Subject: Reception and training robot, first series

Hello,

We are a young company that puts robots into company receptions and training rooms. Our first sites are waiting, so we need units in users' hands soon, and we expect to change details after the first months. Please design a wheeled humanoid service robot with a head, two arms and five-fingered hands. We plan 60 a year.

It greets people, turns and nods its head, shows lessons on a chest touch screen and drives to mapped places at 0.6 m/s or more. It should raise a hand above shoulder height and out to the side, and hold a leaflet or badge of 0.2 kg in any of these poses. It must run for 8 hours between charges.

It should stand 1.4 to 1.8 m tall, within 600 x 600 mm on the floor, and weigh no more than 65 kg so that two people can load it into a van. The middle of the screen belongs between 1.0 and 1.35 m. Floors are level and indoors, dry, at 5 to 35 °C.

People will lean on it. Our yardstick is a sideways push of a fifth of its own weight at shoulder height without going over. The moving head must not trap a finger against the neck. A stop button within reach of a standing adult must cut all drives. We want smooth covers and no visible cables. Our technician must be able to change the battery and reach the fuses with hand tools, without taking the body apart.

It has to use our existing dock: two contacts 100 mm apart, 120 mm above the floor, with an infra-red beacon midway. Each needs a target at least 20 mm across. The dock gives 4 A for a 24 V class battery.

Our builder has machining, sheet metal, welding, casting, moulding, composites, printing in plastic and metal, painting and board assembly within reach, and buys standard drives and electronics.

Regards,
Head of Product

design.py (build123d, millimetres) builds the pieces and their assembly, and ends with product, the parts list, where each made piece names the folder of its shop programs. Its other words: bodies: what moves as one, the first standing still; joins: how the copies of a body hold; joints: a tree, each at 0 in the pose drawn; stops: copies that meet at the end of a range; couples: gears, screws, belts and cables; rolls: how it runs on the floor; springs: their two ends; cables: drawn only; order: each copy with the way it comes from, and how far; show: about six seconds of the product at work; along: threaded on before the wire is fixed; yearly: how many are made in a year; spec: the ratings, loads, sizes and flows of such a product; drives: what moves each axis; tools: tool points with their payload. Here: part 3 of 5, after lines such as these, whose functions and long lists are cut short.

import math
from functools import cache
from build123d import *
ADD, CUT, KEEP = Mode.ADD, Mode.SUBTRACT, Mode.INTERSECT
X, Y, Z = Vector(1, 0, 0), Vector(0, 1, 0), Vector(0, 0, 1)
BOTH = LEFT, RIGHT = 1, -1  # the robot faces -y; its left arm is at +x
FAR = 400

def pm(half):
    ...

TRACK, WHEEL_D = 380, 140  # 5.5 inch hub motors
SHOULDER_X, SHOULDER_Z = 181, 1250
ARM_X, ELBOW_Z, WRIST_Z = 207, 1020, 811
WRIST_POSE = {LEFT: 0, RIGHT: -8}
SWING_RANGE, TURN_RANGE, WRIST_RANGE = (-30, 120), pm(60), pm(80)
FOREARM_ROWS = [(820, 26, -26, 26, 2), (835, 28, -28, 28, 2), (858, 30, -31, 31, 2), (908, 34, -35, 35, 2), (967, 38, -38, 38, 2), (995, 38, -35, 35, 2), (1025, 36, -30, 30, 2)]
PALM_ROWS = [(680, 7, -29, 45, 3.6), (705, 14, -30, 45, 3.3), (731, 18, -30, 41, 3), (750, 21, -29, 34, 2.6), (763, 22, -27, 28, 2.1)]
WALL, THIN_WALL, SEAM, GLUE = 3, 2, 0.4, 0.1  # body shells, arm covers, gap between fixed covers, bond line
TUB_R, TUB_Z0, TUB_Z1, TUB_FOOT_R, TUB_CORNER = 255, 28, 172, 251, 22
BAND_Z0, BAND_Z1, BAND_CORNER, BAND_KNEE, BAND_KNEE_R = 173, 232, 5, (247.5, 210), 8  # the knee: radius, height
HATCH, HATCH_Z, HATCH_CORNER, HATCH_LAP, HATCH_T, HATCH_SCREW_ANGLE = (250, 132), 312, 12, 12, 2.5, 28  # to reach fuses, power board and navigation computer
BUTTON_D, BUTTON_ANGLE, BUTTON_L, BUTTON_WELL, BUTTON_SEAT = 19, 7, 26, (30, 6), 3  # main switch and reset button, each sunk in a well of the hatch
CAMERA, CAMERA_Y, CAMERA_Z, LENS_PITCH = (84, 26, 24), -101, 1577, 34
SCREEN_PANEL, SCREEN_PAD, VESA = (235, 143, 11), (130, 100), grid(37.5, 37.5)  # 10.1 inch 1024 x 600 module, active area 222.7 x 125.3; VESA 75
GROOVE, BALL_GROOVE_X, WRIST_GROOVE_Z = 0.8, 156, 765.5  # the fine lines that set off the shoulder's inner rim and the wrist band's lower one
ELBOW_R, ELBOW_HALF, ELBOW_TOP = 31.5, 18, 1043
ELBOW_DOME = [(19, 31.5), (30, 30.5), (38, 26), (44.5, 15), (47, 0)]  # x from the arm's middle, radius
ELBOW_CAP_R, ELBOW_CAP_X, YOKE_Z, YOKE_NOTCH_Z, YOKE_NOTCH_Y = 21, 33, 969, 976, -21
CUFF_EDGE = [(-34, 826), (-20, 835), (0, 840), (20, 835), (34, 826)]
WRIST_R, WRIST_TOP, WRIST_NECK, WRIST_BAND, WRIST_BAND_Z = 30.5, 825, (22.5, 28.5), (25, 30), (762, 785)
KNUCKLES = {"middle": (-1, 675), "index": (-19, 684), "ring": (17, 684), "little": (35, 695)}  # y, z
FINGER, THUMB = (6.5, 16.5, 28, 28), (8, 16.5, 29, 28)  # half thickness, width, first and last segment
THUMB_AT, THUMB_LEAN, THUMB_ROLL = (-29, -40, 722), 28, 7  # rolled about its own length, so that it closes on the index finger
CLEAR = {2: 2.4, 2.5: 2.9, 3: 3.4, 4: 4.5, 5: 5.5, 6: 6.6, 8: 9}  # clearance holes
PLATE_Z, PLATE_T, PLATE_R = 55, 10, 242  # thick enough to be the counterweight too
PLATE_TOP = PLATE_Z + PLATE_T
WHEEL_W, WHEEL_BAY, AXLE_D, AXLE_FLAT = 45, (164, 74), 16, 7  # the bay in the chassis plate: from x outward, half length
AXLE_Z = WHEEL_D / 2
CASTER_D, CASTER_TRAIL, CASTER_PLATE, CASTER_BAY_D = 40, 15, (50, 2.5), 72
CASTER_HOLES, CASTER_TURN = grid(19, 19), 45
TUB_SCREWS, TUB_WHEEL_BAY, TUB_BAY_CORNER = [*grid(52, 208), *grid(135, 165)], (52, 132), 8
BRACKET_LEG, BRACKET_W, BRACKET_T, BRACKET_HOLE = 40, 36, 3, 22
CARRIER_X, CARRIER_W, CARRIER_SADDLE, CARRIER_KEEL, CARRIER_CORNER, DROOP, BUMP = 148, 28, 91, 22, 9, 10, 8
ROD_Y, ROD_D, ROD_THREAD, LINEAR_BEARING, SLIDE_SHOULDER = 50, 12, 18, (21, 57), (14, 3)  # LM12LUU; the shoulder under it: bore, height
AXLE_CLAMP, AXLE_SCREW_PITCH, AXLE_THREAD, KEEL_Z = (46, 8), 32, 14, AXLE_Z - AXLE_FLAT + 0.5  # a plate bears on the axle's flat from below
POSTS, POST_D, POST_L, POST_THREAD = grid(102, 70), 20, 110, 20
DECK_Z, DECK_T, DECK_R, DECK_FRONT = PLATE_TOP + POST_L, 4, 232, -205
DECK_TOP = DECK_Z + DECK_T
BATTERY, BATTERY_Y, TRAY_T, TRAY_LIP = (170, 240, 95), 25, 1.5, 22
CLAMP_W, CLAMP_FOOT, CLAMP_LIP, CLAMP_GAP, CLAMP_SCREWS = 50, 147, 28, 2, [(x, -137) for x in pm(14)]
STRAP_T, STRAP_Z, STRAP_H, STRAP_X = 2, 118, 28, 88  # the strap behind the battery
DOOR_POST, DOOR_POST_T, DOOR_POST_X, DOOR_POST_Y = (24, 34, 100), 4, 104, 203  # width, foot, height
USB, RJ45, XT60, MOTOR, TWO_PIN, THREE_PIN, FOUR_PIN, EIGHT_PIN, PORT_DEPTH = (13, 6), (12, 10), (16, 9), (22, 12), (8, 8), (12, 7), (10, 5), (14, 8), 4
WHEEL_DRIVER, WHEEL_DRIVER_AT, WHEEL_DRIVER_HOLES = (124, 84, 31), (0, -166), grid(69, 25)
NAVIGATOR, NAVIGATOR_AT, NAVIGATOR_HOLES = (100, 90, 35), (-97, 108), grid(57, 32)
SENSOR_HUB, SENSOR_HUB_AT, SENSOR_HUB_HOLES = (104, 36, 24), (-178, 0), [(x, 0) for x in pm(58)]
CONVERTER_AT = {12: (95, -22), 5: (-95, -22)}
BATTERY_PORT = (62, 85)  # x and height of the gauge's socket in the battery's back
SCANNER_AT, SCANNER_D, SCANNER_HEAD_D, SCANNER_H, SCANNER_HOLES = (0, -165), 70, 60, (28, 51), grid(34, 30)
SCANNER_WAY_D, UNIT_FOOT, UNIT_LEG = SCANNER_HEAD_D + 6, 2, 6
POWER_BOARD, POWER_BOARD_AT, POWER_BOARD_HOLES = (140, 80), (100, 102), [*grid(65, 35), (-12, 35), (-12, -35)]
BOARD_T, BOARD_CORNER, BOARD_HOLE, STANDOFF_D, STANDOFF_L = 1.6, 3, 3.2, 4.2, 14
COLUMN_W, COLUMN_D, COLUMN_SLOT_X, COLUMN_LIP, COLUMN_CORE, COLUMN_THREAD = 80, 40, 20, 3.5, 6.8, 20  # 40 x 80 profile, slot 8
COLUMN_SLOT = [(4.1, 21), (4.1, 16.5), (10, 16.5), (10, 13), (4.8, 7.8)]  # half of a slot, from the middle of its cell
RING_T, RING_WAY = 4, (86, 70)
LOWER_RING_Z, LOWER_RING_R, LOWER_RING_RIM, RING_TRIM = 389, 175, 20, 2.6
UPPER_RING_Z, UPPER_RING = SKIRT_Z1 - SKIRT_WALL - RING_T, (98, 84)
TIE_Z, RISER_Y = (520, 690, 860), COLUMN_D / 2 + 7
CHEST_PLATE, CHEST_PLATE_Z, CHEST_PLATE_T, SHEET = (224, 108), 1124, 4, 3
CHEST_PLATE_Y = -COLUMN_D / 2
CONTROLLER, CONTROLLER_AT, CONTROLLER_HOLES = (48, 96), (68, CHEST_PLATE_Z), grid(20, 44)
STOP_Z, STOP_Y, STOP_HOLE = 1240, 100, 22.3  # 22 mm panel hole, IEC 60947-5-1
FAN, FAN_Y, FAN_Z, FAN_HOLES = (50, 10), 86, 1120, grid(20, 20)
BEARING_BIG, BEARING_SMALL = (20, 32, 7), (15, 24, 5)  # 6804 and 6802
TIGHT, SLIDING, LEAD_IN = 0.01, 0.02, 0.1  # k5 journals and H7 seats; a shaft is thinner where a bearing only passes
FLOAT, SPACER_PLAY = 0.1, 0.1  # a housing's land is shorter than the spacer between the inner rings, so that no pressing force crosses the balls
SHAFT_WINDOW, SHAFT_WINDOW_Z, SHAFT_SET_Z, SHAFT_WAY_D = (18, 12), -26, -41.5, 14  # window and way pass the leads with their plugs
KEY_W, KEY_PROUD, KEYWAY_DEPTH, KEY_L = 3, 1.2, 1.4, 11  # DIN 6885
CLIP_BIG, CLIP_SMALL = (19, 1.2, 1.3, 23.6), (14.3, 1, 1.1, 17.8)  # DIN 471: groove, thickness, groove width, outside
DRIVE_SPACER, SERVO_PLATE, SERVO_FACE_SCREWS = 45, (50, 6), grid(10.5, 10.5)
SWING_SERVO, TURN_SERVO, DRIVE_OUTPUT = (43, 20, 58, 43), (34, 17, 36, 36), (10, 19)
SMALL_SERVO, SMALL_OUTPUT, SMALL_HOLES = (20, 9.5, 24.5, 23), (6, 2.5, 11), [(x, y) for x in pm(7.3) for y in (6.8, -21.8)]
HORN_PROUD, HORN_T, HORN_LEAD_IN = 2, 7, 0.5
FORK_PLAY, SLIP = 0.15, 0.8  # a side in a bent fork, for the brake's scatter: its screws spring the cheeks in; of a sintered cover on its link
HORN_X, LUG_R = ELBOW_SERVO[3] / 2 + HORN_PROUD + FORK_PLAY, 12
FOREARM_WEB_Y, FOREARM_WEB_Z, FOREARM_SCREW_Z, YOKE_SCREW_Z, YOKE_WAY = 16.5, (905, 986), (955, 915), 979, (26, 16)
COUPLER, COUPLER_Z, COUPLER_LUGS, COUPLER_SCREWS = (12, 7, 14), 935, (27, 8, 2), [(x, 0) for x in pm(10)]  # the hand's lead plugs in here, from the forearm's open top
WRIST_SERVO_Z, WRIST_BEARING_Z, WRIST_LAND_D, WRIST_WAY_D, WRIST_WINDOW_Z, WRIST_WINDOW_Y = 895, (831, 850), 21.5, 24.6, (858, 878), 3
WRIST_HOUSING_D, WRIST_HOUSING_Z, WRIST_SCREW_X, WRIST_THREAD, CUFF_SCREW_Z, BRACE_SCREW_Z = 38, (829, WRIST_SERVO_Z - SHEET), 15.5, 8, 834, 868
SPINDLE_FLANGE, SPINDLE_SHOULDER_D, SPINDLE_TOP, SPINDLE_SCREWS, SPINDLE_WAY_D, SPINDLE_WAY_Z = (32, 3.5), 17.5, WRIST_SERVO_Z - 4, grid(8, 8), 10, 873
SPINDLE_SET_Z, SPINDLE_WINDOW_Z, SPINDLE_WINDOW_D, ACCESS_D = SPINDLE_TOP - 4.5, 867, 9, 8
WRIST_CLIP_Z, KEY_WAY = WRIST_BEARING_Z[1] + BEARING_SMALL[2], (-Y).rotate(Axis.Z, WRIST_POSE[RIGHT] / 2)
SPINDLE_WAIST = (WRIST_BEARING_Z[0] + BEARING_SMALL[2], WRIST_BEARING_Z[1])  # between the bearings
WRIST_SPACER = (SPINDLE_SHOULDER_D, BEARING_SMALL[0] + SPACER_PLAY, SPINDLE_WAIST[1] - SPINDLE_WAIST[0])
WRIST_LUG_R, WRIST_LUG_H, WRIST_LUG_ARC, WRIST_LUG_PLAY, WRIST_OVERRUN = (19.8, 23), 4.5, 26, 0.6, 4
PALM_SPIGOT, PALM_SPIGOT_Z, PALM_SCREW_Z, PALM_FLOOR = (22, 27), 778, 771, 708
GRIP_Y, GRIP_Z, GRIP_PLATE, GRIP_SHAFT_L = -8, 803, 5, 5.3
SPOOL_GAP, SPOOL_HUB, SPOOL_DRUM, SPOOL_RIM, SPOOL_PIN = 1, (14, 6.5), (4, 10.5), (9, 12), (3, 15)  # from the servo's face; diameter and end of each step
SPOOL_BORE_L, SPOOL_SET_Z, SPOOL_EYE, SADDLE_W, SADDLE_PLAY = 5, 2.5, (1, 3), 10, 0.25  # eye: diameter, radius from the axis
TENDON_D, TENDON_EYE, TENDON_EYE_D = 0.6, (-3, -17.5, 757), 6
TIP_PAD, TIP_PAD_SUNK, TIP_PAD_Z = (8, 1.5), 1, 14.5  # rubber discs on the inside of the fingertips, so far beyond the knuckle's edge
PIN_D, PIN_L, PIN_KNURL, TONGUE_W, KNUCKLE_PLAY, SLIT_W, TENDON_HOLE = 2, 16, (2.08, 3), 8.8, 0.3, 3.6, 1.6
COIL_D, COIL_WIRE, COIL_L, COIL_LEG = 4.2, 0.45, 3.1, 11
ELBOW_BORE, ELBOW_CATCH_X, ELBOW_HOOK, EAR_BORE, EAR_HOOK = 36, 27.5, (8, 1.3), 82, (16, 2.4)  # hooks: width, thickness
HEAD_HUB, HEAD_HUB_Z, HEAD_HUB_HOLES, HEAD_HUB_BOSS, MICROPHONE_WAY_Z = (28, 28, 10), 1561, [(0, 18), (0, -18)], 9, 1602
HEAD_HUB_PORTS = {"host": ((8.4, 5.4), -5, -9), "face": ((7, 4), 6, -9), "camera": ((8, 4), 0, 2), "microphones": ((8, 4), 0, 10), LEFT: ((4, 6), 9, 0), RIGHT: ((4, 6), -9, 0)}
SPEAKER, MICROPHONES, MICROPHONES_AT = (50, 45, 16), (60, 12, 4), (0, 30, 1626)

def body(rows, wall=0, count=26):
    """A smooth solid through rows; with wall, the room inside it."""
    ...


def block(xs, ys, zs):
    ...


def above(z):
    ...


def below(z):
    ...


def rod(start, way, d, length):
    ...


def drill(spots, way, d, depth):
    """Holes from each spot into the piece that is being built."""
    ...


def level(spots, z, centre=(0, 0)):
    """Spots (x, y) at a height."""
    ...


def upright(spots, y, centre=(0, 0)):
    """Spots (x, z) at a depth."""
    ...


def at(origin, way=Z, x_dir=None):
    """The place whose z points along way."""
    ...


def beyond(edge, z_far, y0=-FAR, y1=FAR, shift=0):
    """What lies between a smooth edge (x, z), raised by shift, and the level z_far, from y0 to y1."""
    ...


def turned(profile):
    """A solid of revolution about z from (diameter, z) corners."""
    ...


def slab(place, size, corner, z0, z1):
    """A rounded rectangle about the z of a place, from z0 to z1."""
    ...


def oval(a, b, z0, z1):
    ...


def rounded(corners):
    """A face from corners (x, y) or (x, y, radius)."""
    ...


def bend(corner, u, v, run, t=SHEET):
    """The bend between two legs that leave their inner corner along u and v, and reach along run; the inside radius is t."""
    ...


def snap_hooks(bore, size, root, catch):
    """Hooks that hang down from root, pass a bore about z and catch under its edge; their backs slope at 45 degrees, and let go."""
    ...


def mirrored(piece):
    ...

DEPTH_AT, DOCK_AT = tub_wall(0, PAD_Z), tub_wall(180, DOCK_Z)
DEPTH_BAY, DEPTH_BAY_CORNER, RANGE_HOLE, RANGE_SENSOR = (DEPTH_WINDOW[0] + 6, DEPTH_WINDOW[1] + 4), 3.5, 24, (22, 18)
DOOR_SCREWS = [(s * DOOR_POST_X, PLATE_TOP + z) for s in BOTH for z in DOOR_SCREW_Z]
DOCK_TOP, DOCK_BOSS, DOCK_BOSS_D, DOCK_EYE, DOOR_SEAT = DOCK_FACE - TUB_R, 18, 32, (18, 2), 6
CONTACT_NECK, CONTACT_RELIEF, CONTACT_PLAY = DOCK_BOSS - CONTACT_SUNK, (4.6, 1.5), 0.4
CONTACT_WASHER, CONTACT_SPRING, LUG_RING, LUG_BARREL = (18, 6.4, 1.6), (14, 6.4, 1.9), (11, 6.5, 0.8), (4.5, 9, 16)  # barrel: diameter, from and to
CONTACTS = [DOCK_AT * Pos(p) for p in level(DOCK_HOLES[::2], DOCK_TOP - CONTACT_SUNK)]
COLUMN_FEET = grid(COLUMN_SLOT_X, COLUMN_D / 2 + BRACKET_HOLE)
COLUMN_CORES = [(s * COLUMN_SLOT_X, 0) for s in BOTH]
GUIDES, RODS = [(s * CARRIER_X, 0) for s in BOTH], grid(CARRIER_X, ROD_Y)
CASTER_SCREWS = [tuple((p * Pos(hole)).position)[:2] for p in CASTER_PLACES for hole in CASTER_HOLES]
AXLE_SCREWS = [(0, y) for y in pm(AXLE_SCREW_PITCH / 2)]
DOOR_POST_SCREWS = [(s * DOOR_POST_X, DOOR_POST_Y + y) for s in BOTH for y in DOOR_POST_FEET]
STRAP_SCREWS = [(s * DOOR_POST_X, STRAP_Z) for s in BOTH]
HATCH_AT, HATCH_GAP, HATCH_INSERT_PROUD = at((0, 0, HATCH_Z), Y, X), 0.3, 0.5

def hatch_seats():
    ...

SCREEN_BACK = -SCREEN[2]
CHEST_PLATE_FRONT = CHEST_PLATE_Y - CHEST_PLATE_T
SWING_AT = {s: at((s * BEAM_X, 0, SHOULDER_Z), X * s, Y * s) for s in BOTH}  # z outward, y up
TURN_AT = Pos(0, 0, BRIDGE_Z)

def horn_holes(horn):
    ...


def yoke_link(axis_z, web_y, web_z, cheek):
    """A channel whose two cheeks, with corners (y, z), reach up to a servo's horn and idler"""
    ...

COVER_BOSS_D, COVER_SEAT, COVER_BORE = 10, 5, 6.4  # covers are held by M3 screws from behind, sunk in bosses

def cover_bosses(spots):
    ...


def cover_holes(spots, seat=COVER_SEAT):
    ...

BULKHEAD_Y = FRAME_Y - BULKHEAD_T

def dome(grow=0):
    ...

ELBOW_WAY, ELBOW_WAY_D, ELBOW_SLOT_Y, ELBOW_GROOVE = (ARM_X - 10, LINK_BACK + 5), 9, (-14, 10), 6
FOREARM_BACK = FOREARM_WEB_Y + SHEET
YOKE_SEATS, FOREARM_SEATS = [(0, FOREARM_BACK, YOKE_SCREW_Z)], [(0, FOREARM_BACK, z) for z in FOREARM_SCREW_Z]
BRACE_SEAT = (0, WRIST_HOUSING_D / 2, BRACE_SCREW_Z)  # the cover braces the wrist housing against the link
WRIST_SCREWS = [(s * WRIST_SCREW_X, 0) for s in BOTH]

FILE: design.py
@cache
def make_forearm_link():
    y, flat, z, (z0, z1), top = FOREARM_WEB_Y - SHEET, HORN_X - SHEET, WRIST_HOUSING_Z[1], FOREARM_WEB_Z, ELBOW_Z + LUG_R
    with BuildPart() as part:
        add(yoke_link(ELBOW_Z, FOREARM_WEB_Y, FOREARM_WEB_Z, [(y, z0), (y, z1 + 6), (LUG_R, z1 + 14), (LUG_R, top, 8), (-LUG_R, top, 8), (-LUG_R, z0, 4)]))
        add(block(pm(flat), (FOREARM_WEB_Y, FOREARM_BACK), (z + 2 * SHEET, FOREARM_WEB_Z[0])))
        add(bend((-flat, FOREARM_WEB_Y, z + SHEET), -Y, Z, X * 2 * flat))
        with BuildSketch(Plane.XY.offset(z)):
            half = [(flat, y), (flat + 4, y - 5), (flat + 4, -7, 3), (11, -7, 3), (11, -25, 3)]
            add(rounded(half + [(-p[0], *p[1:]) for p in half[::-1]]))
        extrude(amount=SHEET)
        drill([(0, 0, z)], Z, 10, SHEET)
        drill(level(WRIST_SCREWS, z), Z, CLEAR[3], SHEET)
        drill(level(SMALL_HOLES, z), Z, 2, SHEET)
        drill(YOKE_SEATS + FOREARM_SEATS + upright(COUPLER_SCREWS, FOREARM_BACK, (0, COUPLER_Z)), -Y, 3, SHEET)
    return part.part


@cache
def make_elbow_yoke():
    slot = ELBOW_DOME[0][0]
    drum = rod((-slot, 0, ELBOW_Z), X, 2 * ELBOW_R + 3, 2 * slot)
    with BuildPart() as part:
        add(body(FOREARM_ROWS, 0, 10) & above(YOKE_Z) & below(ELBOW_Z - 1))
        add([Pos(0, 0, ELBOW_Z) * Rot(0, 0, turn) * dome() for turn in (0, 180)])
        add((body(FOREARM_ROWS, THIN_WALL, 10) & below(ELBOW_Z - 33)).cut(*cover_bosses(YOKE_SEATS)), mode=CUT)
        add([block(pm(slot), (-FAR, 0), (YOKE_NOTCH_Z, 2000)), block(pm(slot), pm(FAR), (ELBOW_Z - 15, 2000)), drum], mode=CUT)
        add(block(pm(HORN_X + SHEET + SEAM), (-LUG_R - SEAM, FOREARM_BACK), (YOKE_Z, ELBOW_Z + LUG_R + 1)), mode=CUT)
        add(body(FOREARM_ROWS, 1, 10) & block(pm(HORN_X - SEAM), (-FAR, LUG_R), (YOKE_NOTCH_Z - THIN_WALL, YOKE_NOTCH_Z)))  # the notch's floor
        drill([(-ELBOW_WAY_D / 2, 0, ELBOW_Z)], X, 2 * (ELBOW_R + ELBOW_GROOVE), ELBOW_WAY_D)
        add(block(pm(slot), (YOKE_NOTCH_Y, YOKE_NOTCH_Y + THIN_WALL), (YOKE_NOTCH_Z - 1, ELBOW_Z - 20)) - drum)  # the notch's back wall
        add(slab(Location(), YOKE_WAY, 4, YOKE_Z, YOKE_NOTCH_Z), mode=CUT)  # the cable's way down
        drill([(-FAR / 2, 0, ELBOW_Z)], X, ELBOW_BORE, FAR)
        drill([(-ELBOW_CATCH_X, 0, ELBOW_Z)], X, ELBOW_BORE + 2.4, 2 * ELBOW_CATCH_X)  # the caps' hooks catch here
        for s in BOTH:
            drill([(s * ELBOW_CAP_X, 0, ELBOW_Z)], X * s, 2 * ELBOW_CAP_R, 20)
        cover_holes(YOKE_SEATS)
    return part.part


@cache
def make_elbow_cap():
    """About x, as it sits on the outer cheek."""
    with BuildPart() as part:
        add(dome() & rod((ELBOW_CAP_X, 0, 0), X, 2 * ELBOW_CAP_R - SEAM, 20))
        drill([(ELBOW_CAP_X, 0, 0)], X, 2 * (ELBOW_CAP_R - THIN_WALL), 7)
        add([at((0, 0, 0), X, Y) * hook for hook in snap_hooks(ELBOW_BORE, ELBOW_HOOK, ELBOW_CAP_X + 7.5, ELBOW_CATCH_X)])
        add(block((0, FAR), pm(2.5), (-FAR, 2.5 - ELBOW_CAP_R)), mode=CUT)  # a blade levers it out here
    return part.part


@cache
def make_forearm_cover():
    with BuildPart() as part:
        add(body(FOREARM_ROWS, 0, 10) & below(YOKE_Z - SEAM))
        add(body(FOREARM_ROWS, THIN_WALL, 10).cut(*cover_bosses([*FOREARM_SEATS, BRACE_SEAT])), mode=CUT)
        add(beyond(CUFF_EDGE, 800), mode=CUT)
        cover_holes([*FOREARM_SEATS, BRACE_SEAT])
    return part.part


CUFF_SEAT = (0, WRIST_HOUSING_D / 2, CUFF_SCREW_Z)


def wrist_sector(radii, height, arc):
    """Part of a ring that stands on the wrist ball, with its middle to the front."""
    with BuildPart() as part:
        with BuildSketch(Plane.XZ):
            with Locations((radii[0], WRIST_TOP)):
                Rectangle(radii[1] - radii[0], height, align=Align.MIN)
        revolve(axis=Axis.Z, revolution_arc=arc)
    return Rot(0, 0, -90 - arc / 2) * part.part

@cache
def make_cuff():
    with BuildPart() as part:
        add(body(FOREARM_ROWS, 0, 10) & beyond(CUFF_EDGE, 800, shift=-SEAM) & above(WRIST_TOP + 1.5))
        drill([(0, 0, WRIST_TOP)], Z, WRIST_HOUSING_D + SEAM, 20)
        arc = WRIST_LUG_ARC + 2 * (WRIST_RANGE[1] + WRIST_OVERRUN)
        add(wrist_sector((WRIST_HOUSING_D / 2, WRIST_LUG_R[1] + WRIST_LUG_PLAY), WRIST_LUG_H + WRIST_LUG_PLAY, arc), mode=CUT)  # the stop lug runs here
        cover_holes([Vector(CUFF_SEAT) - Y], COVER_SEAT - 1)
    return part.part


@cache
def make_wrist_housing():
    d, (z0, z1), (low, high), seat, way = WRIST_HOUSING_D, WRIST_HOUSING_Z, SPINDLE_WAIST, BEARING_SMALL[1] + SLIDING, WRIST_WAY_D
    with BuildPart() as part:
        add(turned([(seat + 0.8, z0), (d - 1, z0), (d, z0 + 0.5), (d, z1 - 0.5), (d - 1, z1), (way + 0.8, z1), (way, z1 - 0.4), (way, WRIST_CLIP_Z + 1.5), (seat, WRIST_CLIP_Z + 0.5),
                    (seat, high - FLOAT), (WRIST_LAND_D, high - FLOAT), (WRIST_LAND_D, low), (seat, low), (seat, z0 + 0.4)]))  # 6802 seats
        add(block(pm(d), (-d, WRIST_WINDOW_Y), WRIST_WINDOW_Z), mode=CUT)
        drill(level(WRIST_SCREWS, z1), -Z, 3, WRIST_THREAD)
        drill([CUFF_SEAT, BRACE_SEAT], -Y, 3, d / 2)
        drill([(0, 0, SPINDLE_SET_Z)], KEY_WAY, ACCESS_D, d)  # for the set screw's key
    return part.part


@cache
def make_wrist_spindle():
    d, tail, (flange_d, flange_t), (groove_d, _, groove_w, _) = BEARING_SMALL[0] + TIGHT, BEARING_SMALL[0] - LEAD_IN, SPINDLE_FLANGE, CLIP_SMALL
    z0, z1, groove, bore, way = WRIST_TOP, WRIST_BEARING_Z[0], WRIST_CLIP_Z, SMALL_OUTPUT[0], SPINDLE_WAY_D
    with BuildPart() as part:
        add(turned([(way + 0.8, z0), (flange_d - 1, z0), (flange_d, z0 + 0.5), (flange_d, z0 + flange_t), (SPINDLE_SHOULDER_D, z0 + flange_t), (SPINDLE_SHOULDER_D, z1),
                    (d, z1), (d, SPINDLE_WAIST[0]), (tail, SPINDLE_WAIST[0]), (tail, SPINDLE_WAIST[1]), (d, SPINDLE_WAIST[1]),
                    (d, groove), (groove_d, groove), (groove_d, groove + groove_w), (tail, groove + groove_w), (tail, SPINDLE_TOP - 0.6), (tail - 1.2, SPINDLE_TOP),
                    (bore + 0.8, SPINDLE_TOP), (bore, SPINDLE_TOP - 0.4), (bore, SPINDLE_WAY_Z), (way, SPINDLE_WAY_Z), (way, z0 + 0.4)]))  # 6802 journals, DIN 471 groove
        drill(level(SPINDLE_SCREWS, z0), Z, 3, flange_t)
        drill([(0, 0, SPINDLE_SET_Z)], -Y, 3, d)
        drill([(0, 0, SPINDLE_WINDOW_Z)], -Y, SPINDLE_WINDOW_D, d)
    return part.part


@cache
def make_wrist_spacer():
    return tube(*WRIST_SPACER)


@cache
def make_wrist():
    (z0, z1), (a, b) = WRIST_BAND_Z, WRIST_NECK
    with BuildPart() as part:
        add(oval(*WRIST_BAND, z0, z1))
        fillet(part.edges().filter_by(GeomType.LINE, reverse=True), 1.2)
        groove = (WRIST_GROOVE_Z, WRIST_GROOVE_Z + GROOVE)
        add(block(pm(FAR), pm(FAR), groove) - oval(*[r - GROOVE for r in WRIST_BAND], *groove), mode=CUT)
        add(oval(a, b, z1 - 1, WRIST_Z))
        with Locations((0, 0, WRIST_Z)):
            Sphere(WRIST_R)
        add(above(WRIST_TOP), mode=CUT)
        add(wrist_sector(WRIST_LUG_R, WRIST_LUG_H, WRIST_LUG_ARC))  # the stop lug
        add(Pos(0, 0, WRIST_Z) * Solid.make_sphere(WRIST_R - THIN_WALL) & below(WRIST_TOP - WALL), mode=CUT)
        add(oval(a - THIN_WALL, b - 2 * THIN_WALL, z0, WRIST_Z - 10), mode=CUT)
        add(oval(PALM_SPIGOT[0] + SEAM, PALM_SPIGOT[1] + SEAM, z0, PALM_SPIGOT_Z), mode=CUT)
        drill([(0, 0, WRIST_TOP)], -Z, SPINDLE_WAY_D + 1, WALL)
        drill(level(SPINDLE_SCREWS, WRIST_TOP), -Z, CLEAR[3], WALL)
        drill([(0, PALM_SPIGOT[1] - 1, PALM_SCREW_Z)], Y, CLEAR[3], 5)
    return part.part


# ================================================================ hand
# A knuckle's own frame: the pin lies along y, the next segment hangs along -z and closes toward -x.
def tongue(r):
    """The tongue that the next segment's fork turns on; its heel stops that segment when straight."""
    k = r - 0.5
    with BuildPart() as part:
        with BuildSketch(Plane.XZ):
            Circle(k)
            Polygon((-k, 0), (0, 0), (0, -r - KNUCKLE_PLAY), (k, -r - KNUCKLE_PLAY), (k, r + 2), (-k, r + 2), align=None)
        extrude(amount=TONGUE_W / 2, both=True)
    return part.part


def tendon_x(r):
    return 2.4 - r


def bell_mouth(r, z, way):
    """The flared end of a tendon's hole, which runs on along way."""
    return at((tendon_x(r), 0, z), way) * turned([(0, 0), (2 * TENDON_HOLE, 0), (1.4 * TENDON_HOLE, 0.4), (0.9 * TENDON_HOLE, 1.6), (0, 1.6)])


def tongue_rooms(r):
    """The pin's hole, and the slit and pocket for spring and tendon."""
    back = COIL_D / 2 + COIL_WIRE / 2
    return [rod((0, -TONGUE_W, 0), Y, PIN_D + KNUCKLE_PLAY, 2 * TONGUE_W), block(pm(r + 1), pm(SLIT_W / 2), (-r - 1, r - 1)), block(pm(back), pm(SLIT_W / 2), (0, COIL_LEG + 1)),
            bell_mouth(r, r - 1, Z)]


def fork_rooms(r, width):
    back = COIL_D / 2 + COIL_WIRE / 2
    return [block(pm(r + 1), pm(TONGUE_W / 2 + KNUCKLE_PLAY), (-r - KNUCKLE_PLAY, r + 1)), rod((0, -width, 0), Y, PIN_D, 2 * width),
            block(pm(back), pm(SLIT_W / 2), (-COIL_LEG - 1, 0)), bell_mouth(r, -r - KNUCKLE_PLAY, -Z)]


def fork_end(r, width):
    with BuildPart() as part:
        with BuildSketch(Plane.XZ):
            Circle(r)
            Rectangle(2 * r, r + 1, align=(Align.CENTER, Align.MAX))
        extrude(amount=width / 2, both=True)
        fillet(part.edges().filter_by(Axis.Y, reverse=True).filter_by(lambda e: e.center().Z > -r), 2.5)
    return part.part


def first_segment(size):
    r, width, length, _ = size
    with BuildPart() as part:
        add(fork_end(r, width))
        add(slab(Location(), (2 * r, width), 2.5, r + 0.5 - length, -r))
        add(Pos(0, 0, -length) * tongue(r))
        add(fork_rooms(r, width), mode=CUT)
        add([Pos(0, 0, -length) * room for room in tongue_rooms(r)], mode=CUT)
        drill([(tendon_x(r), 0, 0)], -Z, TENDON_HOLE, length)
    return part.part


TIP_SHRINK = 0.66


def tip_pad_seat(size):
    """The floor of the pad's recess in a last segment, with z pointing out."""
    r, length = size[0], size[3]
    slope = r * (1 - TIP_SHRINK) / (length - r - 1)
    return at((slope * (TIP_PAD_Z - 1) - r, 0, -r - TIP_PAD_Z), Vector(-1, 0, -slope), Y) * Pos(0, 0, -TIP_PAD_SUNK)


def last_segment(size):
    r, width, _, length = size
    with BuildPart() as part:
        for z, shrink in ((-r - 1, 1), (-length, TIP_SHRINK)):
            with BuildSketch(Plane.XY.offset(z)):
                RectangleRounded(2 * r * shrink, width * (1 + shrink) / 2, 2.5 if shrink == 1 else r * 0.6)
        loft(ruled=True)
        fillet(part.edges().group_by(Axis.Z)[0], r * 0.5)
        add(fork_end(r, width))
        add(fork_rooms(r, width), mode=CUT)
        drill([(tendon_x(r), 0, 0)], -Z, TENDON_HOLE, r + 8)
        drill([(tendon_x(r) + 1.2, 0, -r - 8)], -X, 3.4, r)  # the tendon's knot sits here
        add(tip_pad_seat(size) * rod((0, 0, 0), Z, TIP_PAD[0] + 2 * GLUE, r), mode=CUT)
    return part.part


@cache
def make_finger_segment():
    return first_segment(FINGER)


@cache
def make_finger_tip():
    return last_segment(FINGER)


@cache
def make_thumb_segment():
    return first_segment(THUMB)


@cache
def make_thumb_tip():
    return last_segment(THUMB)


def digit_roots(side):
    """The first knuckle of each finger and of the thumb, about the forearm's axis."""
    roots = {name: at((0, y, z), Z, X * side) for name, (y, z) in KNUCKLES.items()}
    roots["thumb"] = Pos(side * THUMB_AT[0], *THUMB_AT[1:]) * Rot(0, side * THUMB_LEAN, 0) * Rot(0, 0, side * THUMB_ROLL) * at((0, 0, 0), Z, X * -side)
    return roots


GRIP_AT = at((0, GRIP_Y, GRIP_Z), -Y, X)  # the finger servo, tail down
GRIP_SEAT = GRIP_Y + SMALL_SERVO[3]
MOUND_AT, THUMB_GUIDE = (-6, -13, 750), (-4, -18, 749)  # the root of the thumb's mound; where its tendon leaves the palm's room


def saddle():
    """A post from the palm's shelf, open at its top, in which the tendons pull the spool's pin down"""
    y, d = GRIP_Y - SPOOL_GAP - SPOOL_RIM[1] - SADDLE_PLAY, SPOOL_PIN[0] + SADDLE_PLAY
    with BuildPart() as part:
        add(block(pm(SADDLE_W / 2), (-FAR, y), (TENDON_EYE[2], GRIP_Z + d / 2)))
        add(oval(WRIST_NECK[0] - THIN_WALL - SADDLE_PLAY, WRIST_NECK[1] - 2 * THIN_WALL - SADDLE_PLAY, TENDON_EYE[2], WRIST_Z), mode=KEEP)
        drill([(0, y, GRIP_Z)], -Y, d, 10)
        add(block(pm(d / 2), (-FAR, y), (GRIP_Z, WRIST_Z)), mode=CUT)
    return part.part


@cache
def make_palm_left():
    roots, r = digit_roots(LEFT), FINGER[0]
    thumb, (a, b) = roots["thumb"], PALM_SPIGOT
    with BuildPart() as mound:
        with BuildSketch(Plane(thumb).offset(THUMB[0] + 0.5)):
            RectangleRounded(2 * THUMB[0], THUMB[1], 5)
        with BuildSketch(Plane(MOUND_AT, x_dir=Plane(thumb).x_dir, z_dir=Plane(thumb).z_dir)):
            RectangleRounded(20, 22, 9)
        loft(ruled=True)
    with BuildPart() as part:
        add(body(PALM_ROWS, 0, 8) & below(WRIST_BAND_Z[0] - SEAM))
        add(oval(a, b, WRIST_BAND_Z[0] - 1, PALM_SPIGOT_Z))
        add(mound.part)
        add([block(pm(FAR), (y - 9 - 9 * (name == "index"), y + 9 + 9 * (name == "little")), (0, z + r + 0.5)) for name, (y, z) in KNUCKLES.items()], mode=CUT)
        add([slab(roots[name], (2 * r, FINGER[1]), 2.5, r + 0.5, r + 5) for name in KNUCKLES])
        add([roots[name] * tongue(r) for name in KNUCKLES] + [thumb * tongue(THUMB[0])])
        add(body(PALM_ROWS, 2.5, 8) & above(PALM_FLOOR) & below(WRIST_BAND_Z[0] - 3), mode=CUT)
        add(oval(a - 3, b - 3, WRIST_BAND_Z[0] - 4, PALM_SPIGOT_Z), mode=CUT)
        add(block(pm(SMALL_SERVO[0] / 2 + 1), (GRIP_SEAT, GRIP_SEAT + GRIP_PLATE), (PALM_SPIGOT_Z - 14, GRIP_Z + SMALL_SERVO[1] + 1)))  # carries the finger servo
        add(block(pm(5), (GRIP_SEAT, b - 2), (PALM_SPIGOT_Z - 14, PALM_SPIGOT_Z)))
        eye_x, eye_y, eye_z = TENDON_EYE
        add(block(pm(a), (-b, eye_y + 6), (eye_z - 2, eye_z + 2)) & body(PALM_ROWS, 1, 8))  # the tendons fan out from an eye in this shelf
        drill([(eye_x, eye_y, eye_z - 2)], Z, TENDON_EYE_D, 4)
        add(saddle())
        drill(upright(SMALL_HOLES, GRIP_SEAT, (0, GRIP_Z)), Y, 3, GRIP_PLATE)  # for inserts
        drill([(0, b, PALM_SCREW_Z)], -Y, 2.3, 9)
        for name, place in roots.items():
            size = THUMB if name == "thumb" else FINGER
            add([place * room for room in tongue_rooms(size[0])], mode=CUT)
            start = (place * Pos(tendon_x(size[0]), 0, size[0] - 2)).position
            way = Vector(THUMB_GUIDE) - start if name == "thumb" else Z * (PALM_FLOOR + 3 - start.Z)
            drill([start], way, TENDON_HOLE + 0.4, way.length)
    return part.part


@cache
def make_palm_right():
    return mirrored(make_palm_left())


SPOOL_EYES = [Vector(0, SPOOL_EYE[1], SPOOL_RIM[1]).rotate(Axis.Z, 72 * k) for k in range(5)]


@cache
def make_spool():
    """About z, from the servo's side; five tendons wind side by side between its hub and its rim."""
    (hub_d, hub), (drum_d, drum), (rim_d, rim), (pin_d, end), bore = SPOOL_HUB, SPOOL_DRUM, SPOOL_RIM, SPOOL_PIN, SMALL_OUTPUT[0]
    with BuildPart() as part:
        add(turned([(0, SPOOL_BORE_L), (bore, SPOOL_BORE_L), (bore, 0.3), (bore + 0.6, 0), (hub_d - 0.6, 0), (hub_d, 0.3), (hub_d, hub), (drum_d, hub), (drum_d, drum), (rim_d, drum),
                    (rim_d, rim), (pin_d, rim), (pin_d, end - 0.3), (pin_d - 0.6, end), (0, end)]))
        drill([(0, 0, SPOOL_SET_Z)], Y, 3, hub_d)
        drill(SPOOL_EYES, -Z, SPOOL_EYE[0], rim - drum)  # each tendon is drawn taut through its own hole, and knotted
    return part.part


# ================================================================ bought parts
HEADS = {"ISO4762": {2: (3.8, 2), 2.5: (4.5, 2.5), 3: (5.5, 3), 4: (7, 4), 5: (8.5, 5), 6: (10, 6), 8: (13, 8)},
         "ISO7380": {2.5: (4.7, 1.5), 3: (5.7, 1.65), 4: (7.6, 2.2), 5: (9.5, 2.75), 8: (14, 4.4)}, "TAPPING": {2.9: (5.5, 2.4)}}
RACES = {BEARING_BIG: 23.8, BEARING_SMALL: 17.9}
NUTS = {"ISO7040 M8": (8, 13, 9.2), "ISO4032 M6": (6, 10, 5.2)}


def tube(d, bore, length):
    return turned([(bore, 0), (d, 0), (d, length), (bore, length)])


@cache
def standard(name):
    """A standard fastener by its catalogue name."""
    kind, size = name.split()
    if name in NUTS:
        d, flats, height = NUTS[name]
        with BuildPart() as part:
            with BuildSketch():
                RegularPolygon(flats / 2, 6, major_radius=False)
                Circle(d / 2, mode=CUT)
            extrude(amount=height)
        return part.part
    d, length = map(float, size.lstrip("M").split("x"))
    if kind == "STANDOFF":
        return tube(STANDOFF_D, d, length)
    if kind == "INSERT":
        return turned([(d, 0), (d + 1, 0), (d + 1, -length), (d, -length)])
    if kind == "ISO4026":
        head = [(0, 0), (d, 0)]
    elif kind == "ISO10642":
        head = [(0, 0), (2.24 * d, 0), (d, -0.62 * d)]
    else:
        across_head, height = HEADS[kind][d]
        crown = [(across_head, height)] if kind == "ISO4762" else [(across_head, height / 4), (across_head * 0.6, height)]
        head = [(0, height), *crown[::-1], (across_head, 0), (d, 0)]
    with BuildPart() as part:
        add(turned([*head, (d, -length), (0, -length)]))
        with BuildSketch(Plane.XY.offset(head[0][1])):
            RegularPolygon(d * 0.3, 6)
        extrude(amount=-d * 0.35, mode=CUT)
    return part.part


@cache
def inner_ring(size):
    return tube(RACES[size], size[0], size[2])


@cache
def outer_ring(size):
    return tube(size[1], RACES[size] + 0.1, size[2])


SPACER_FLATS, SPACER_THREAD = {4: 7, 5: 8}, 14


@cache
def spacer(d, length, stud):
    """A hexagon spacer that stands on z = 0: its stud points down, and its top is tapped."""
    with BuildPart() as part:
        with BuildSketch():
            RegularPolygon(SPACER_FLATS[d] / 2, 6, major_radius=False)
        extrude(amount=length)
        add(rod((0, 0, 0), -Z, d, stud))
        drill([(0, 0, length)], -Z, d, SPACER_THREAD)
    return part.part


SPACERS = {"Tub spacer": (5, PLATE_Z - TUB_Z0 - WALL, 8), "Band spacer": (4, BAND_Z1 - WALL - DECK_TOP, 6), "Drive spacer": (4, DRIVE_SPACER, 6)}


@cache
def circlip(size):
    groove, t, _, outside = size
    return tube(outside, groove, t) - block(pm(1), (0, outside), (0, t))


@cache
def dowel(d, length):
    edge = d / 10
    return turned([(0, 0), (d - 2 * edge, 0), (d, edge), (d, length - edge), (d - 2 * edge, length), (0, length)])


@cache
def make_ring_lug():
    """Its ring lies on z = 0, and its barrel points along +y."""
    (d, bore, t), (barrel, y0, y1) = LUG_RING, LUG_BARREL
    with BuildPart() as part:
        add([rod((0, 0, 0), Z, d, t), block(pm(barrel / 2 - 0.5), (0, y0 + 1), (0, t)), rod((0, y0, t), Y, barrel, y1 - y0)])
        drill([(0, 0, 0)], Z, bore, t)
    return part.part


@cache
def make_linear_bearing():
    d, length = LINEAR_BEARING
    return tube(d, ROD_D + 0.05, length)  # without its balls


T_NUT, T_NUT_RIB, T_SLOT_DEPTH = (13.5, 20, 6), (7.8, 3), COLUMN_SLOT[1][1] - COLUMN_SLOT[-1][1]


@cache
def make_t_nut():
    (width, length, height), (rib_w, rib_h) = T_NUT, T_NUT_RIB
    with BuildPart() as part:
        add([block(pm(width / 2), pm(length / 2), (-height, 0)), block(pm(rib_w / 2), pm(length / 2), (0, rib_h))])
        add(Pos(0, length / 2 - 3) * turned([(0, 0), (4, 0), (4, 1 - T_SLOT_DEPTH), (2, -T_SLOT_DEPTH), (0, -T_SLOT_DEPTH)]))  # a sprung ball holds it in its place
        drill([(0, 0, rib_h)], -Z, 8, height + rib_h)
    return part.part


@cache
def make_knuckle_pin():
    """Its knurled ends bite into the cheeks of a fork."""
    crest, length = PIN_KNURL  # half way up the ribs, which stand 2.2 across
    half = [(PIN_D, PIN_L / 2 - length), (crest, PIN_L / 2 - length), (crest, PIN_L / 2 - 0.3), (PIN_D - 0.4, PIN_L / 2), (0, PIN_L / 2)]
    return turned([(d, -z) for d, z in half[::-1]] + half)


@cache
def cable_bush(hole, t, wall=2):
    """Lines a hole; its rim lies on z = 0."""
    bore = hole - 2 * wall
    return turned([(bore, -t), (hole - 0.6, -t), (hole + 0.08, 0.4 - t), (hole + 0.08, 0), (hole + 3, 0), (hole + 3, 1), (bore + 1.2, 1), (bore, 0.4)])


@cache
def make_window_liner():
    """Lines the cable window of a hollow shaft; its rim lies on z = 0."""
    with BuildPart() as part:
        for grow, z0, z1, mode in ((0.08, -4.5, 0, ADD), (2, 0, 1, ADD), (-1.6, -4.5, 1, CUT)):
            with BuildSketch(Plane.XY.offset(z0)):
                SlotOverall(*[v + grow for v in SHAFT_WINDOW])
            extrude(amount=z1 - z0, mode=mode)
    return part.part


@cache
def make_cable_tie():
    """Round the column and the cables that climb it."""
    x, y = COLUMN_W / 2, COLUMN_D / 2
    loop = rounded([(x, -y, 3), (x, y, 3), (32.5, RISER_Y + 3.2, 3), (-2, RISER_Y + 3.2, 3), (-x, y, 3), (-x, -y, 3), (-30.5, -RISER_Y - 2.7, 3), (-12, -RISER_Y - 2.7, 3)])
    with BuildPart() as part:
        with BuildSketch():
            add(loop)
            offset(amount=1.2)
            add(loop, mode=CUT)
        extrude(amount=4.8)
    return part.part


@cache
def make_knuckle_spring():
    """A torsion spring about y, with one leg up and one down."""
    x, y = COIL_D / 2, (COIL_L - COIL_WIRE) / 2 - 0.05
    with BuildPart() as part:
        add(rod((0, -COIL_L / 2, 0), Y, COIL_D + COIL_WIRE + 0.02, COIL_L))
        drill([(0, -COIL_L / 2, 0)], Y, COIL_D - COIL_WIRE - 0.02, COIL_L)
        add([rod((x, s * y, 0), Z * s, COIL_WIRE, COIL_LEG) for s in BOTH])
    return part.part


@cache
def make_ring_trim():
    """Rubber edge trim that follows the skirt's slope."""
    r, t = LOWER_RING_R, RING_T
    return turned([(2 * r - 12, -1.5), (2 * (r + RING_TRIM + 2.2), -1.5), (2 * (r + RING_TRIM - 0.4), t + 1.5), (2 * r - 12, t + 1.5), (2 * r - 12, t), (2 * r, t), (2 * r, 0), (2 * r - 12, 0)])


# Hub motor, about z from the wheel's middle toward the robot's; the axle's flat faces +y.
AXLE_END, AXLE_SHOULDER = TRACK / 2 - CARRIER_X + CARRIER_W / 2, TRACK / 2 - CARRIER_X - CARRIER_W / 2


@cache
def make_hub_stator():
    d = AXLE_D - 0.03
    with BuildPart() as part:
        add(turned([(0, -14), (96, -14), (96, 14), (22, 14), (22, AXLE_SHOULDER), (d, AXLE_SHOULDER), (d, AXLE_END - 0.5), (d - 1, AXLE_END), (0, AXLE_END)]))
        add(block(pm(AXLE_D), (AXLE_FLAT, AXLE_D), (AXLE_SHOULDER, AXLE_END)), mode=CUT)
    return part.part


@cache
def make_hub_wheel():
    half = WHEEL_W / 2
    with BuildPart() as part:
        with BuildSketch(Plane.XZ):
            add(rounded([(0, -half), (WHEEL_D / 2, -half, 10), (WHEEL_D / 2, half, 10), (11.03, half), (11.03, 14.05), (48.5, 14.05), (48.5, -14.05), (0, -14.05)]))
        revolve(axis=Axis.Z)
    return part.part


# Swivel caster, from the floor under its swivel.
CASTER_CROWN, CASTER_W = 45, 18


@cache
def make_caster_plate():
    side, t = CASTER_PLATE
    with BuildPart() as part:
        add(slab(Location(), (side, side), 5, PLATE_Z - t, PLATE_Z))
        add(turned([(20.1, PLATE_Z - t), (34, PLATE_Z - t), (34, CASTER_CROWN + 0.05), (12.1, CASTER_CROWN + 0.05), (12.1, CASTER_CROWN + 3.95), (20.1, CASTER_CROWN + 3.95)]))
        drill(level(CASTER_HOLES, PLATE_Z), -Z, CLEAR[5], t)
    return part.part


@cache
def make_caster_fork():
    axle, half = CASTER_D / 2, CASTER_W / 2 + 0.1
    with BuildPart() as part:
        with BuildSketch(Plane.YZ):
            add(rounded([(-15, CASTER_CROWN), (17, CASTER_CROWN), (CASTER_TRAIL + 7, axle - 6, 5), (CASTER_TRAIL - 6, axle - 6, 5), (-15, CASTER_CROWN - 5)]))
        extrude(amount=half + 2.5, both=True)
        add(block(pm(half), pm(FAR), (0, CASTER_CROWN - 2.5)), mode=CUT)
        add(rod((-half, CASTER_TRAIL, axle), X, 6, 2 * half))
        add(turned([(0, CASTER_CROWN), (12, CASTER_CROWN), (12, CASTER_CROWN + 4), (20, CASTER_CROWN + 4), (20, PLATE_Z - CASTER_PLATE[1] - 0.05), (0, PLATE_Z - CASTER_PLATE[1] - 0.05)]))
    return part.part


@cache
def make_caster_wheel():
    with BuildPart() as part:
        add(rod((-CASTER_W / 2, CASTER_TRAIL, CASTER_D / 2), X, CASTER_D, CASTER_W))
        fillet(part.edges().filter_by(GeomType.CIRCLE), 4)
        drill([(-CASTER_W / 2, CASTER_TRAIL, CASTER_D / 2)], X, 6.08, CASTER_W)
    return part.part


# Servos turn about z; their tail points along -y. Two sockets for keyed four-pin bus plugs are sunk in the tail, or one in each side.
SOCKET, SMALL_SOCKET, SOCKET_PITCH = (7.5, 7.5, 3), (7.5, 3.5, 3), 9  # for plugs of 5 A and of 2 A
SIDE_SOCKETS = {SMALL_SERVO: (-12, -SMALL_SERVO[3] / 2), SWING_SERVO: (-40, -10)}  # y, z


def servo_case(size, z0, z1):
    (width, head, tail, _), (long, wide, deep) = size, SMALL_SOCKET if size == SMALL_SERVO else SOCKET
    if size in SIDE_SOCKETS:
        mouths = [at((s * width / 2, *SIDE_SOCKETS[size]), X * s, Y) for s in BOTH]
    else:
        mouths = [at((x, -tail, (z0 + z1) / 2), -Y, X) for x in pm(SOCKET_PITCH / 2)]
    return slab(Pos(0, (head - tail) / 2), (width, head + tail), 2.5, z0, z1).cut(*[p * block(pm(long / 2), pm(wide / 2), (-deep, 0)) for p in mouths])


@cache
def shaft_servo(size, output):
    """Its face lies on z = 0, and its shaft points up."""
    d = output[0]
    with BuildPart() as part:
        add(servo_case(size, -size[3], 0))
        add(turned([(0, 0), (d + 0.06, 0), (d + 0.06, -4), (d + 4.1, -4), (d + 4.1, -9.1), (0, -9.1)]), mode=CUT)
        if size == SMALL_SERVO:
            drill(level(SMALL_HOLES, 0), -Z, CLEAR[2], size[3])
            drill(level(SMALL_HOLES, 0), -Z, 4.2, 1)
            drill(level(SMALL_HOLES, -size[3]), Z, 4.2, 1)
        else:
            drill(level(SERVO_FACE_SCREWS, 0), -Z, 3, 8)
    return part.part


def servo_shaft(d, length):
    d -= 0.02
    return turned([(0, -9.05), (d + 4, -9.05), (d + 4, -4.05), (d, -4.05), (d, length - 0.4), (d - 0.8, length), (0, length)])


@cache
def flatted_shaft(length=SMALL_OUTPUT[2]):
    """Its flat faces +y."""
    d, flat, _ = SMALL_OUTPUT
    return servo_shaft(d, length) - block(pm(d), (flat, d), (1, length))


@cache
def keyed_shaft():
    """Its key faces +x."""
    d, length = DRIVE_OUTPUT
    return servo_shaft(d, length) + block((0, d / 2 + KEY_PROUD), pm(KEY_W / 2 - 0.01), (length - 0.5 - KEY_L, length - 0.5))


def horn_body(size, horn, play=0):
    face, d = size[3] / 2 + HORN_PROUD, horn[0] + 4 * play
    inner = face - HORN_T - play
    half = [(10 + play, inner), (d, inner), (d, face - HORN_LEAD_IN), (d - 2 * HORN_LEAD_IN, face), (0, face)]
    return turned([(d, -z) for d, z in half[::-1]] + half)


@cache
def horn_servo(size, horn, side_holes):
    """Centred between its horn and its idler."""
    with BuildPart() as part:
        add(servo_case(size, -size[3] / 2, size[3] / 2))
        add(horn_body(size, horn, 0.06), mode=CUT)
        for s in BOTH:
            drill([(s * size[0] / 2, y, z) for y, z in side_holes], X * -s, 3, 6)
    return part.part


@cache
def servo_horn(size, horn):
    with BuildPart() as part:
        add(horn_body(size, horn))
        for s in BOTH:
            drill(level(horn_holes(horn), s * (size[3] / 2 + HORN_PROUD)), Z * -s, horn[1], HORN_T - 1)
    return part.part


def port_place(size, port, leg=0, top=False):
    """The mouth of a boxed unit's socket, with z pointing out: in its -y side, or in its top."""
    _, x, edge = port
    return Pos(x, edge - size[1] / 2, leg + size[2]) if top else at((x, -size[1] / 2, leg + edge), -Y, X)


def mouth(size, depth=PORT_DEPTH):
    return block(pm(size[0] / 2), pm(size[1] / 2), (-depth, 0))


def boxed_unit(size, holes, ports, leg=0, top=False, fins=True):
    """A case on a foot plate, with its sockets; fins cover what they leave of its top."""
    length, width, height = size
    bare = max(edge for *_, edge in ports.values()) + 10 if top else 0
    with BuildPart() as part:
        add(slab(Location(), (2 * max(x for x, _ in holes) + 10, width), 3, leg, leg + UNIT_FOOT))
        add(slab(Location(), size, 3, leg, leg + height))
        if leg:
            add([rod(p, Z, 9, leg) for p in level(holes, 0)])
        if fins:
            add([block((x - 2, x + 2), (bare - width / 2, width), (leg + height - 4, leg + height)) for x in range(-int(length / 2) + 10, int(length / 2) - 6, 9)], mode=CUT)
        add([port_place(size, port, leg, top) * mouth(port[0]) for port in ports.values()], mode=CUT)
        drill(level(holes, 0), Z, CLEAR[4], leg + UNIT_FOOT)
    return part.part


BATTERY_SOCKET = at((BATTERY_PORT[0], BATTERY[1] / 2, BATTERY_PORT[1]), Y, X)


@cache
def make_battery():
    with BuildPart() as part:
        add(slab(Location(), BATTERY, 5, 0, BATTERY[2]))
        add(BATTERY_SOCKET * mouth(FOUR_PIN), mode=CUT)
    return part.part


@cache
def make_coupler():
    """Its lugs lie on z = 0; a socket for the small servos' plug opens toward each end of y."""
    width, height, length = COUPLER
    with BuildPart() as part:
        add([slab(Location(), COUPLER_LUGS[:2], 3, 0, COUPLER_LUGS[2]), slab(Location(), (width, length), 1, 0, height)])
        add([at((0, s * length / 2, height / 2), Y * s, X) * mouth(SMALL_SOCKET, SMALL_SOCKET[2]) for s in BOTH], mode=CUT)
        drill(level(COUPLER_SCREWS, 0), Z, CLEAR[3], COUPLER_LUGS[2])
    return part.part


@cache
def make_scanner():
    with BuildPart() as part:
        with BuildSketch():
            RectangleRounded(2 * SCANNER_HOLES[0][0] + 10, 2 * SCANNER_HOLES[0][1] + 10, 5)
        extrude(amount=UNIT_FOOT)
        add(turned([(0, 0), (SCANNER_D, 0), (SCANNER_D, SCANNER_H[0]), (SCANNER_HEAD_D, SCANNER_H[0]), (SCANNER_HEAD_D, SCANNER_H[1] - 3), (SCANNER_HEAD_D - 6, SCANNER_H[1]), (0, SCANNER_H[1])]))
        drill(level(SCANNER_HOLES, 0), Z, CLEAR[4], UNIT_FOOT)
    return part.part


@cache
def make_depth_sensor():
    with BuildPart() as part:
        add(slab(Location(), (DEPTH_BAY[0] - 1.4, DEPTH_BAY[1] - 1.4), 3, -21, -1 - GLUE))
        drill([(0, y, 0) for y in pm(14)], -Z, 5, 1.6)
    return part.part


@cache
def make_range_sensor():
    return rod((0, 0, -1 - GLUE), -Z, *RANGE_SENSOR)


@cache
def make_push_button():
    """Its panel face lies on z = 0."""
    return turned([(0, 5), (16, 5), (18, 2), (24, 2), (24, 0), (BUTTON_D, 0), (BUTTON_D, -BUTTON_L), (0, -BUTTON_L)])


@cache
def make_button_nut():
    return tube(24, BUTTON_D, 4)


@cache
def make_stop_button():
    """Its panel face lies on z = 0; the fixing nut closes behind the wall."""
    return turned([(0, 24), (30, 23), (40, 18), (40, 14), (20, 12), (20, 8), (29, 6), (29, 0), (22, 0), (22, -42), (0, -42)])


@cache
def make_stop_nut():
    return tube(30, 22, 6)


@cache
def make_fan():
    side, t = FAN
    with BuildPart() as part:
        add(slab(Location(), (side, side), 4, 0, t))
        add(tube(side - 3, 22, t), mode=CUT)
        add([Rot(0, 0, turn) * block(pm(side / 2 - 1), pm(1.5), (0, 2)) for turn in (0, 90)])
        drill(level(FAN_HOLES, 0), Z, CLEAR[3], t)
    return part.part


@cache
def make_screen():
    with BuildPart() as part:
        add(slab(Location(), SCREEN_PANEL, 2, SCREEN_BACK, SCREEN_BACK + SCREEN_PANEL[2]))
        drill(level(VESA, SCREEN_BACK), Z, 4, 6)
    return part.part


@cache
def make_camera():
    with BuildPart() as part:
        add(slab(Location(), CAMERA, 5, -CAMERA[2], 0))
        fillet(part.edges().group_by(Axis.Z)[-1], 2)
        drill([(k * LENS_PITCH, -4, 0) for k in (-1, 0, 1)], -Z, 7, 1.5)
    return part.part

@cache
def make_head_hub():
    with BuildPart() as part:
        add(slab(Location(), (HEAD_HUB[0], 2 * HEAD_HUB_HOLES[0][1] + 8), 3, 0, UNIT_FOOT))
        add(slab(Location(), HEAD_HUB, 3, 0, HEAD_HUB[2]))
        add([Pos(x, y, HEAD_HUB[2]) * mouth(size) for size, x, y in HEAD_HUB_PORTS.values()], mode=CUT)
        drill(level(HEAD_HUB_HOLES, 0), Z, CLEAR[3], UNIT_FOOT)
    return part.part


@cache
def make_speaker():
    flange, basket, depth = SPEAKER
    return turned([(0, -4), (basket - 6, 2), (flange, 2), (flange, 0), (basket, 0), (basket, -5), (26, -9), (26, -depth), (0, -depth)])


# ================================================================ where the copies stand; lists run left arm first, then right, then neck
HOME = Location()
DRIVES, DRIVE_USES = [SWING_AT[LEFT], SWING_AT[RIGHT], TURN_AT], ("swing", "swing", "turn")
HOUSINGS = [DRIVES[0] * Rot(0, 0, -sum(SWING_RANGE)), *DRIVES[1:]]  # the left arm swings the other way about its shaft, so its stops stand a quarter turn round
CARRIERS = [Pos(g) for g in GUIDES]
HUBS = [at((s * TRACK / 2, 0, AXLE_Z), X * -s, Y * s) for s in BOTH]  # flats down
HALF_TURNS = [HOME, Rot(0, 0, 180)]
LIFTS = [turn * at((SHOULDER_X, 0, SHOULDER_Z), -Y, X) for turn in HALF_TURNS]  # tails down
ELBOWS = [at((s * ARM_X, 0, ELBOW_Z), X, -Y) for s in BOTH]  # tails up
FOREARMS = [Pos(s * ARM_X, 0) for s in BOTH]
HANDS = [p * Rot(0, 0, WRIST_POSE[s]) for p, s in zip(FOREARMS, BOTH)]
WRIST_SERVO_AT = at((0, 0, WRIST_SERVO_Z), -Z, -X)
COUPLERS = [p * at((0, FOREARM_WEB_Y, COUPLER_Z), -Y, X) for p in FOREARMS]  # y up
WRIST_BEARINGS = [p * Pos(0, 0, z) for p in FOREARMS for z in WRIST_BEARING_Z]
WRIST_OUTPUT_AT = at((0, 0, WRIST_SERVO_Z), -Z, X)
DIGITS = [*KNUCKLES, "thumb"]
FIRST_KNUCKLES = {(s, name): hand * root for s, hand in zip(BOTH, HANDS) for name, root in digit_roots(s).items()}
LAST_KNUCKLES = {key: p * Pos(0, 0, -(THUMB if key[1] == "thumb" else FINGER)[2]) for key, p in FIRST_KNUCKLES.items()}
ALL_KNUCKLES = [p for key in FIRST_KNUCKLES for p in (FIRST_KNUCKLES[key], LAST_KNUCKLES[key])]
CHEST_PLATE_AT = at((0, CHEST_PLATE_Y, CHEST_PLATE_Z), -Y, X)
POWER_BOARD_PLACE = Pos(*POWER_BOARD_AT, DECK_Z + STANDOFF_L)
CONTROLLER_PLACE = at((CONTROLLER_AT[0], CHEST_PLATE_FRONT + STANDOFF_L, CONTROLLER_AT[1]), Y, -X)
CONVERTER_PLACES = {volts: Pos(*p, DECK_TOP) * Rot(0, 0, 180) for volts, p in CONVERTER_AT.items()}
NAVIGATOR_PLACE, COMPUTER_PLACE = Pos(*NAVIGATOR_AT, DECK_TOP), CHEST_PLATE_AT * Pos(0, 0, CHEST_PLATE_T)
SENSOR_HUB_PLACE = Pos(*SENSOR_HUB_AT, DECK_TOP) * Rot(0, 0, 90)
WHEEL_DRIVER_PLACE, BATTERY_PLACE = Pos(*WHEEL_DRIVER_AT, PLATE_TOP), Pos(0, BATTERY_Y, PLATE_TOP + TRAY_T)
CLAMP_PADS = [BATTERY_PLACE * Pos(0, s * (BATTERY[1] - CLAMP_LIP) / 2, BATTERY[2]) for s in BOTH]  # rear, front
HEAD_HUB_AT = at((0, BULKHEAD_Y, HEAD_HUB_Z), -Y, X)
STOP_AT, FAN_AT = at((0, STOP_Y, STOP_Z), Y), at((0, FAN_Y, FAN_Z), -Y, X)
FOOT_BRACKETS = [at((x, math.copysign(COLUMN_D / 2, y), DECK_TOP), Z, Y * math.copysign(1, y)) for x, y in COLUMN_FEET]
RING_BRACKETS = [at((s * COLUMN_W / 2, 0, z), -Z, X * s) for z in (LOWER_RING_Z, UPPER_RING_Z) for s in BOTH]
BRACKET_FOOT, BRACKET_BACK = Pos(BRACKET_HOLE, 0, BRACKET_T), at((BRACKET_T, 0, BRACKET_HOLE), X, Y)
CONTACT_SEATS = [p * at((0, 0, -CONTACT_NECK), -Z, -X) for p in CONTACTS]  # z inward, y up
LUGS = [p * Pos(0, 0, CONTACT_WASHER[2] + NUTS["ISO4032 M6"][2]) for p in CONTACT_SEATS]
DOCK_SENSOR_AT = DOCK_AT * Pos(0, 0, DOCK_TOP - DOCK_EYE[1] + 1)
SLOT_SCREWS = [p * BRACKET_BACK for p in FOOT_BRACKETS + RING_BRACKETS] + [CHEST_PLATE_AT * Pos(x, y, CHEST_PLATE_T) for x, y in COLUMN_CORES]


def facing(spots, way=Z):
    """Places for screws whose heads bear at the spots and point along way."""
    return [at(p, way) for p in spots]


def on(places, inner):
    """Each of the inner places, on each of the places."""
    return [p * q for p in places for q in inner]


def on_both_arms(spots, way):
    """Screws of the left arm, and their mirror images."""
    return [at((s * Vector(p).X, Vector(p).Y, Vector(p).Z), Vector(s * way.X, way.Y, way.Z)) for s in BOTH for p in spots]


def seated(spots, seat=COVER_SEAT):
    return [Vector(p) + Y * seat for p in spots]


def horn_screws(size, horn):
    return [at((x, y, s * (size[3] / 2 + HORN_PROUD + FORK_PLAY + SHEET)), Z * s) for s in BOTH for x, y in horn_holes(horn)]


# Set screws, and screws in tapped metal without a lock nut, go in with medium thread locker.
FASTENERS = {
    "Caster screw": ("ISO7380 M5x10", facing(level(CASTER_SCREWS, PLATE_Z - CASTER_PLATE[1]), -Z)),
    "Tub screw": ("ISO7380 M5x12", facing(level(TUB_SCREWS, TUB_Z0), -Z)),
    "Foot bolt": ("ISO7380 M8x20", facing(level(COLUMN_FEET, DECK_Z), -Z)),
    "Foot nut": ("ISO7040 M8", on(FOOT_BRACKETS, [BRACKET_FOOT])),
    "Axle screw": ("ISO4762 M6x20", on(CARRIERS, facing(level(AXLE_SCREWS, AXLE_Z - AXLE_FLAT - AXLE_CLAMP[1]), -Z))),
    "Rod foot screw": ("ISO4762 M6x25", facing(level(RODS, PLATE_Z), -Z)),
    "Rod head screw": ("ISO4762 M6x16", facing(level(RODS, DECK_TOP))),
    "Post foot screw": ("ISO4762 M8x25", facing(level(POSTS, PLATE_Z), -Z)),
    "Post head screw": ("ISO7380 M8x20", facing(level(POSTS, DECK_TOP))),
    "Clamp screw": ("ISO4762 M5x12", on([BATTERY_PLACE], facing(level(CLAMP_SCREWS, TRAY_T)))),
    "Strap screw": ("ISO4762 M4x8", facing(upright(STRAP_SCREWS, DOOR_POST_Y + STRAP_T), Y)),
    "Door post screw": ("ISO4762 M5x12", facing(level(DOOR_POST_SCREWS, PLATE_TOP + DOOR_POST_T))),
    "Door screw": ("ISO4762 M4x10", facing(upright(DOOR_SCREWS, DOOR_POST_Y + DOOR_SEAT), Y)),
    "Hatch insert": ("INSERT M3x4", on(hatch_seats(), [Pos(0, 0, HATCH_INSERT_PROUD)])),
    "Hatch screw": ("ISO7380 M3x6", on(hatch_seats(), [Pos(0, 0, HATCH_T)])),
    "Driver screw": ("ISO4762 M4x10", facing(level(WHEEL_DRIVER_HOLES, PLATE_TOP + UNIT_FOOT, WHEEL_DRIVER_AT))),
    "Guide screw": ("ISO4762 M6x12", facing(level(GUIDES, DECK_TOP))),
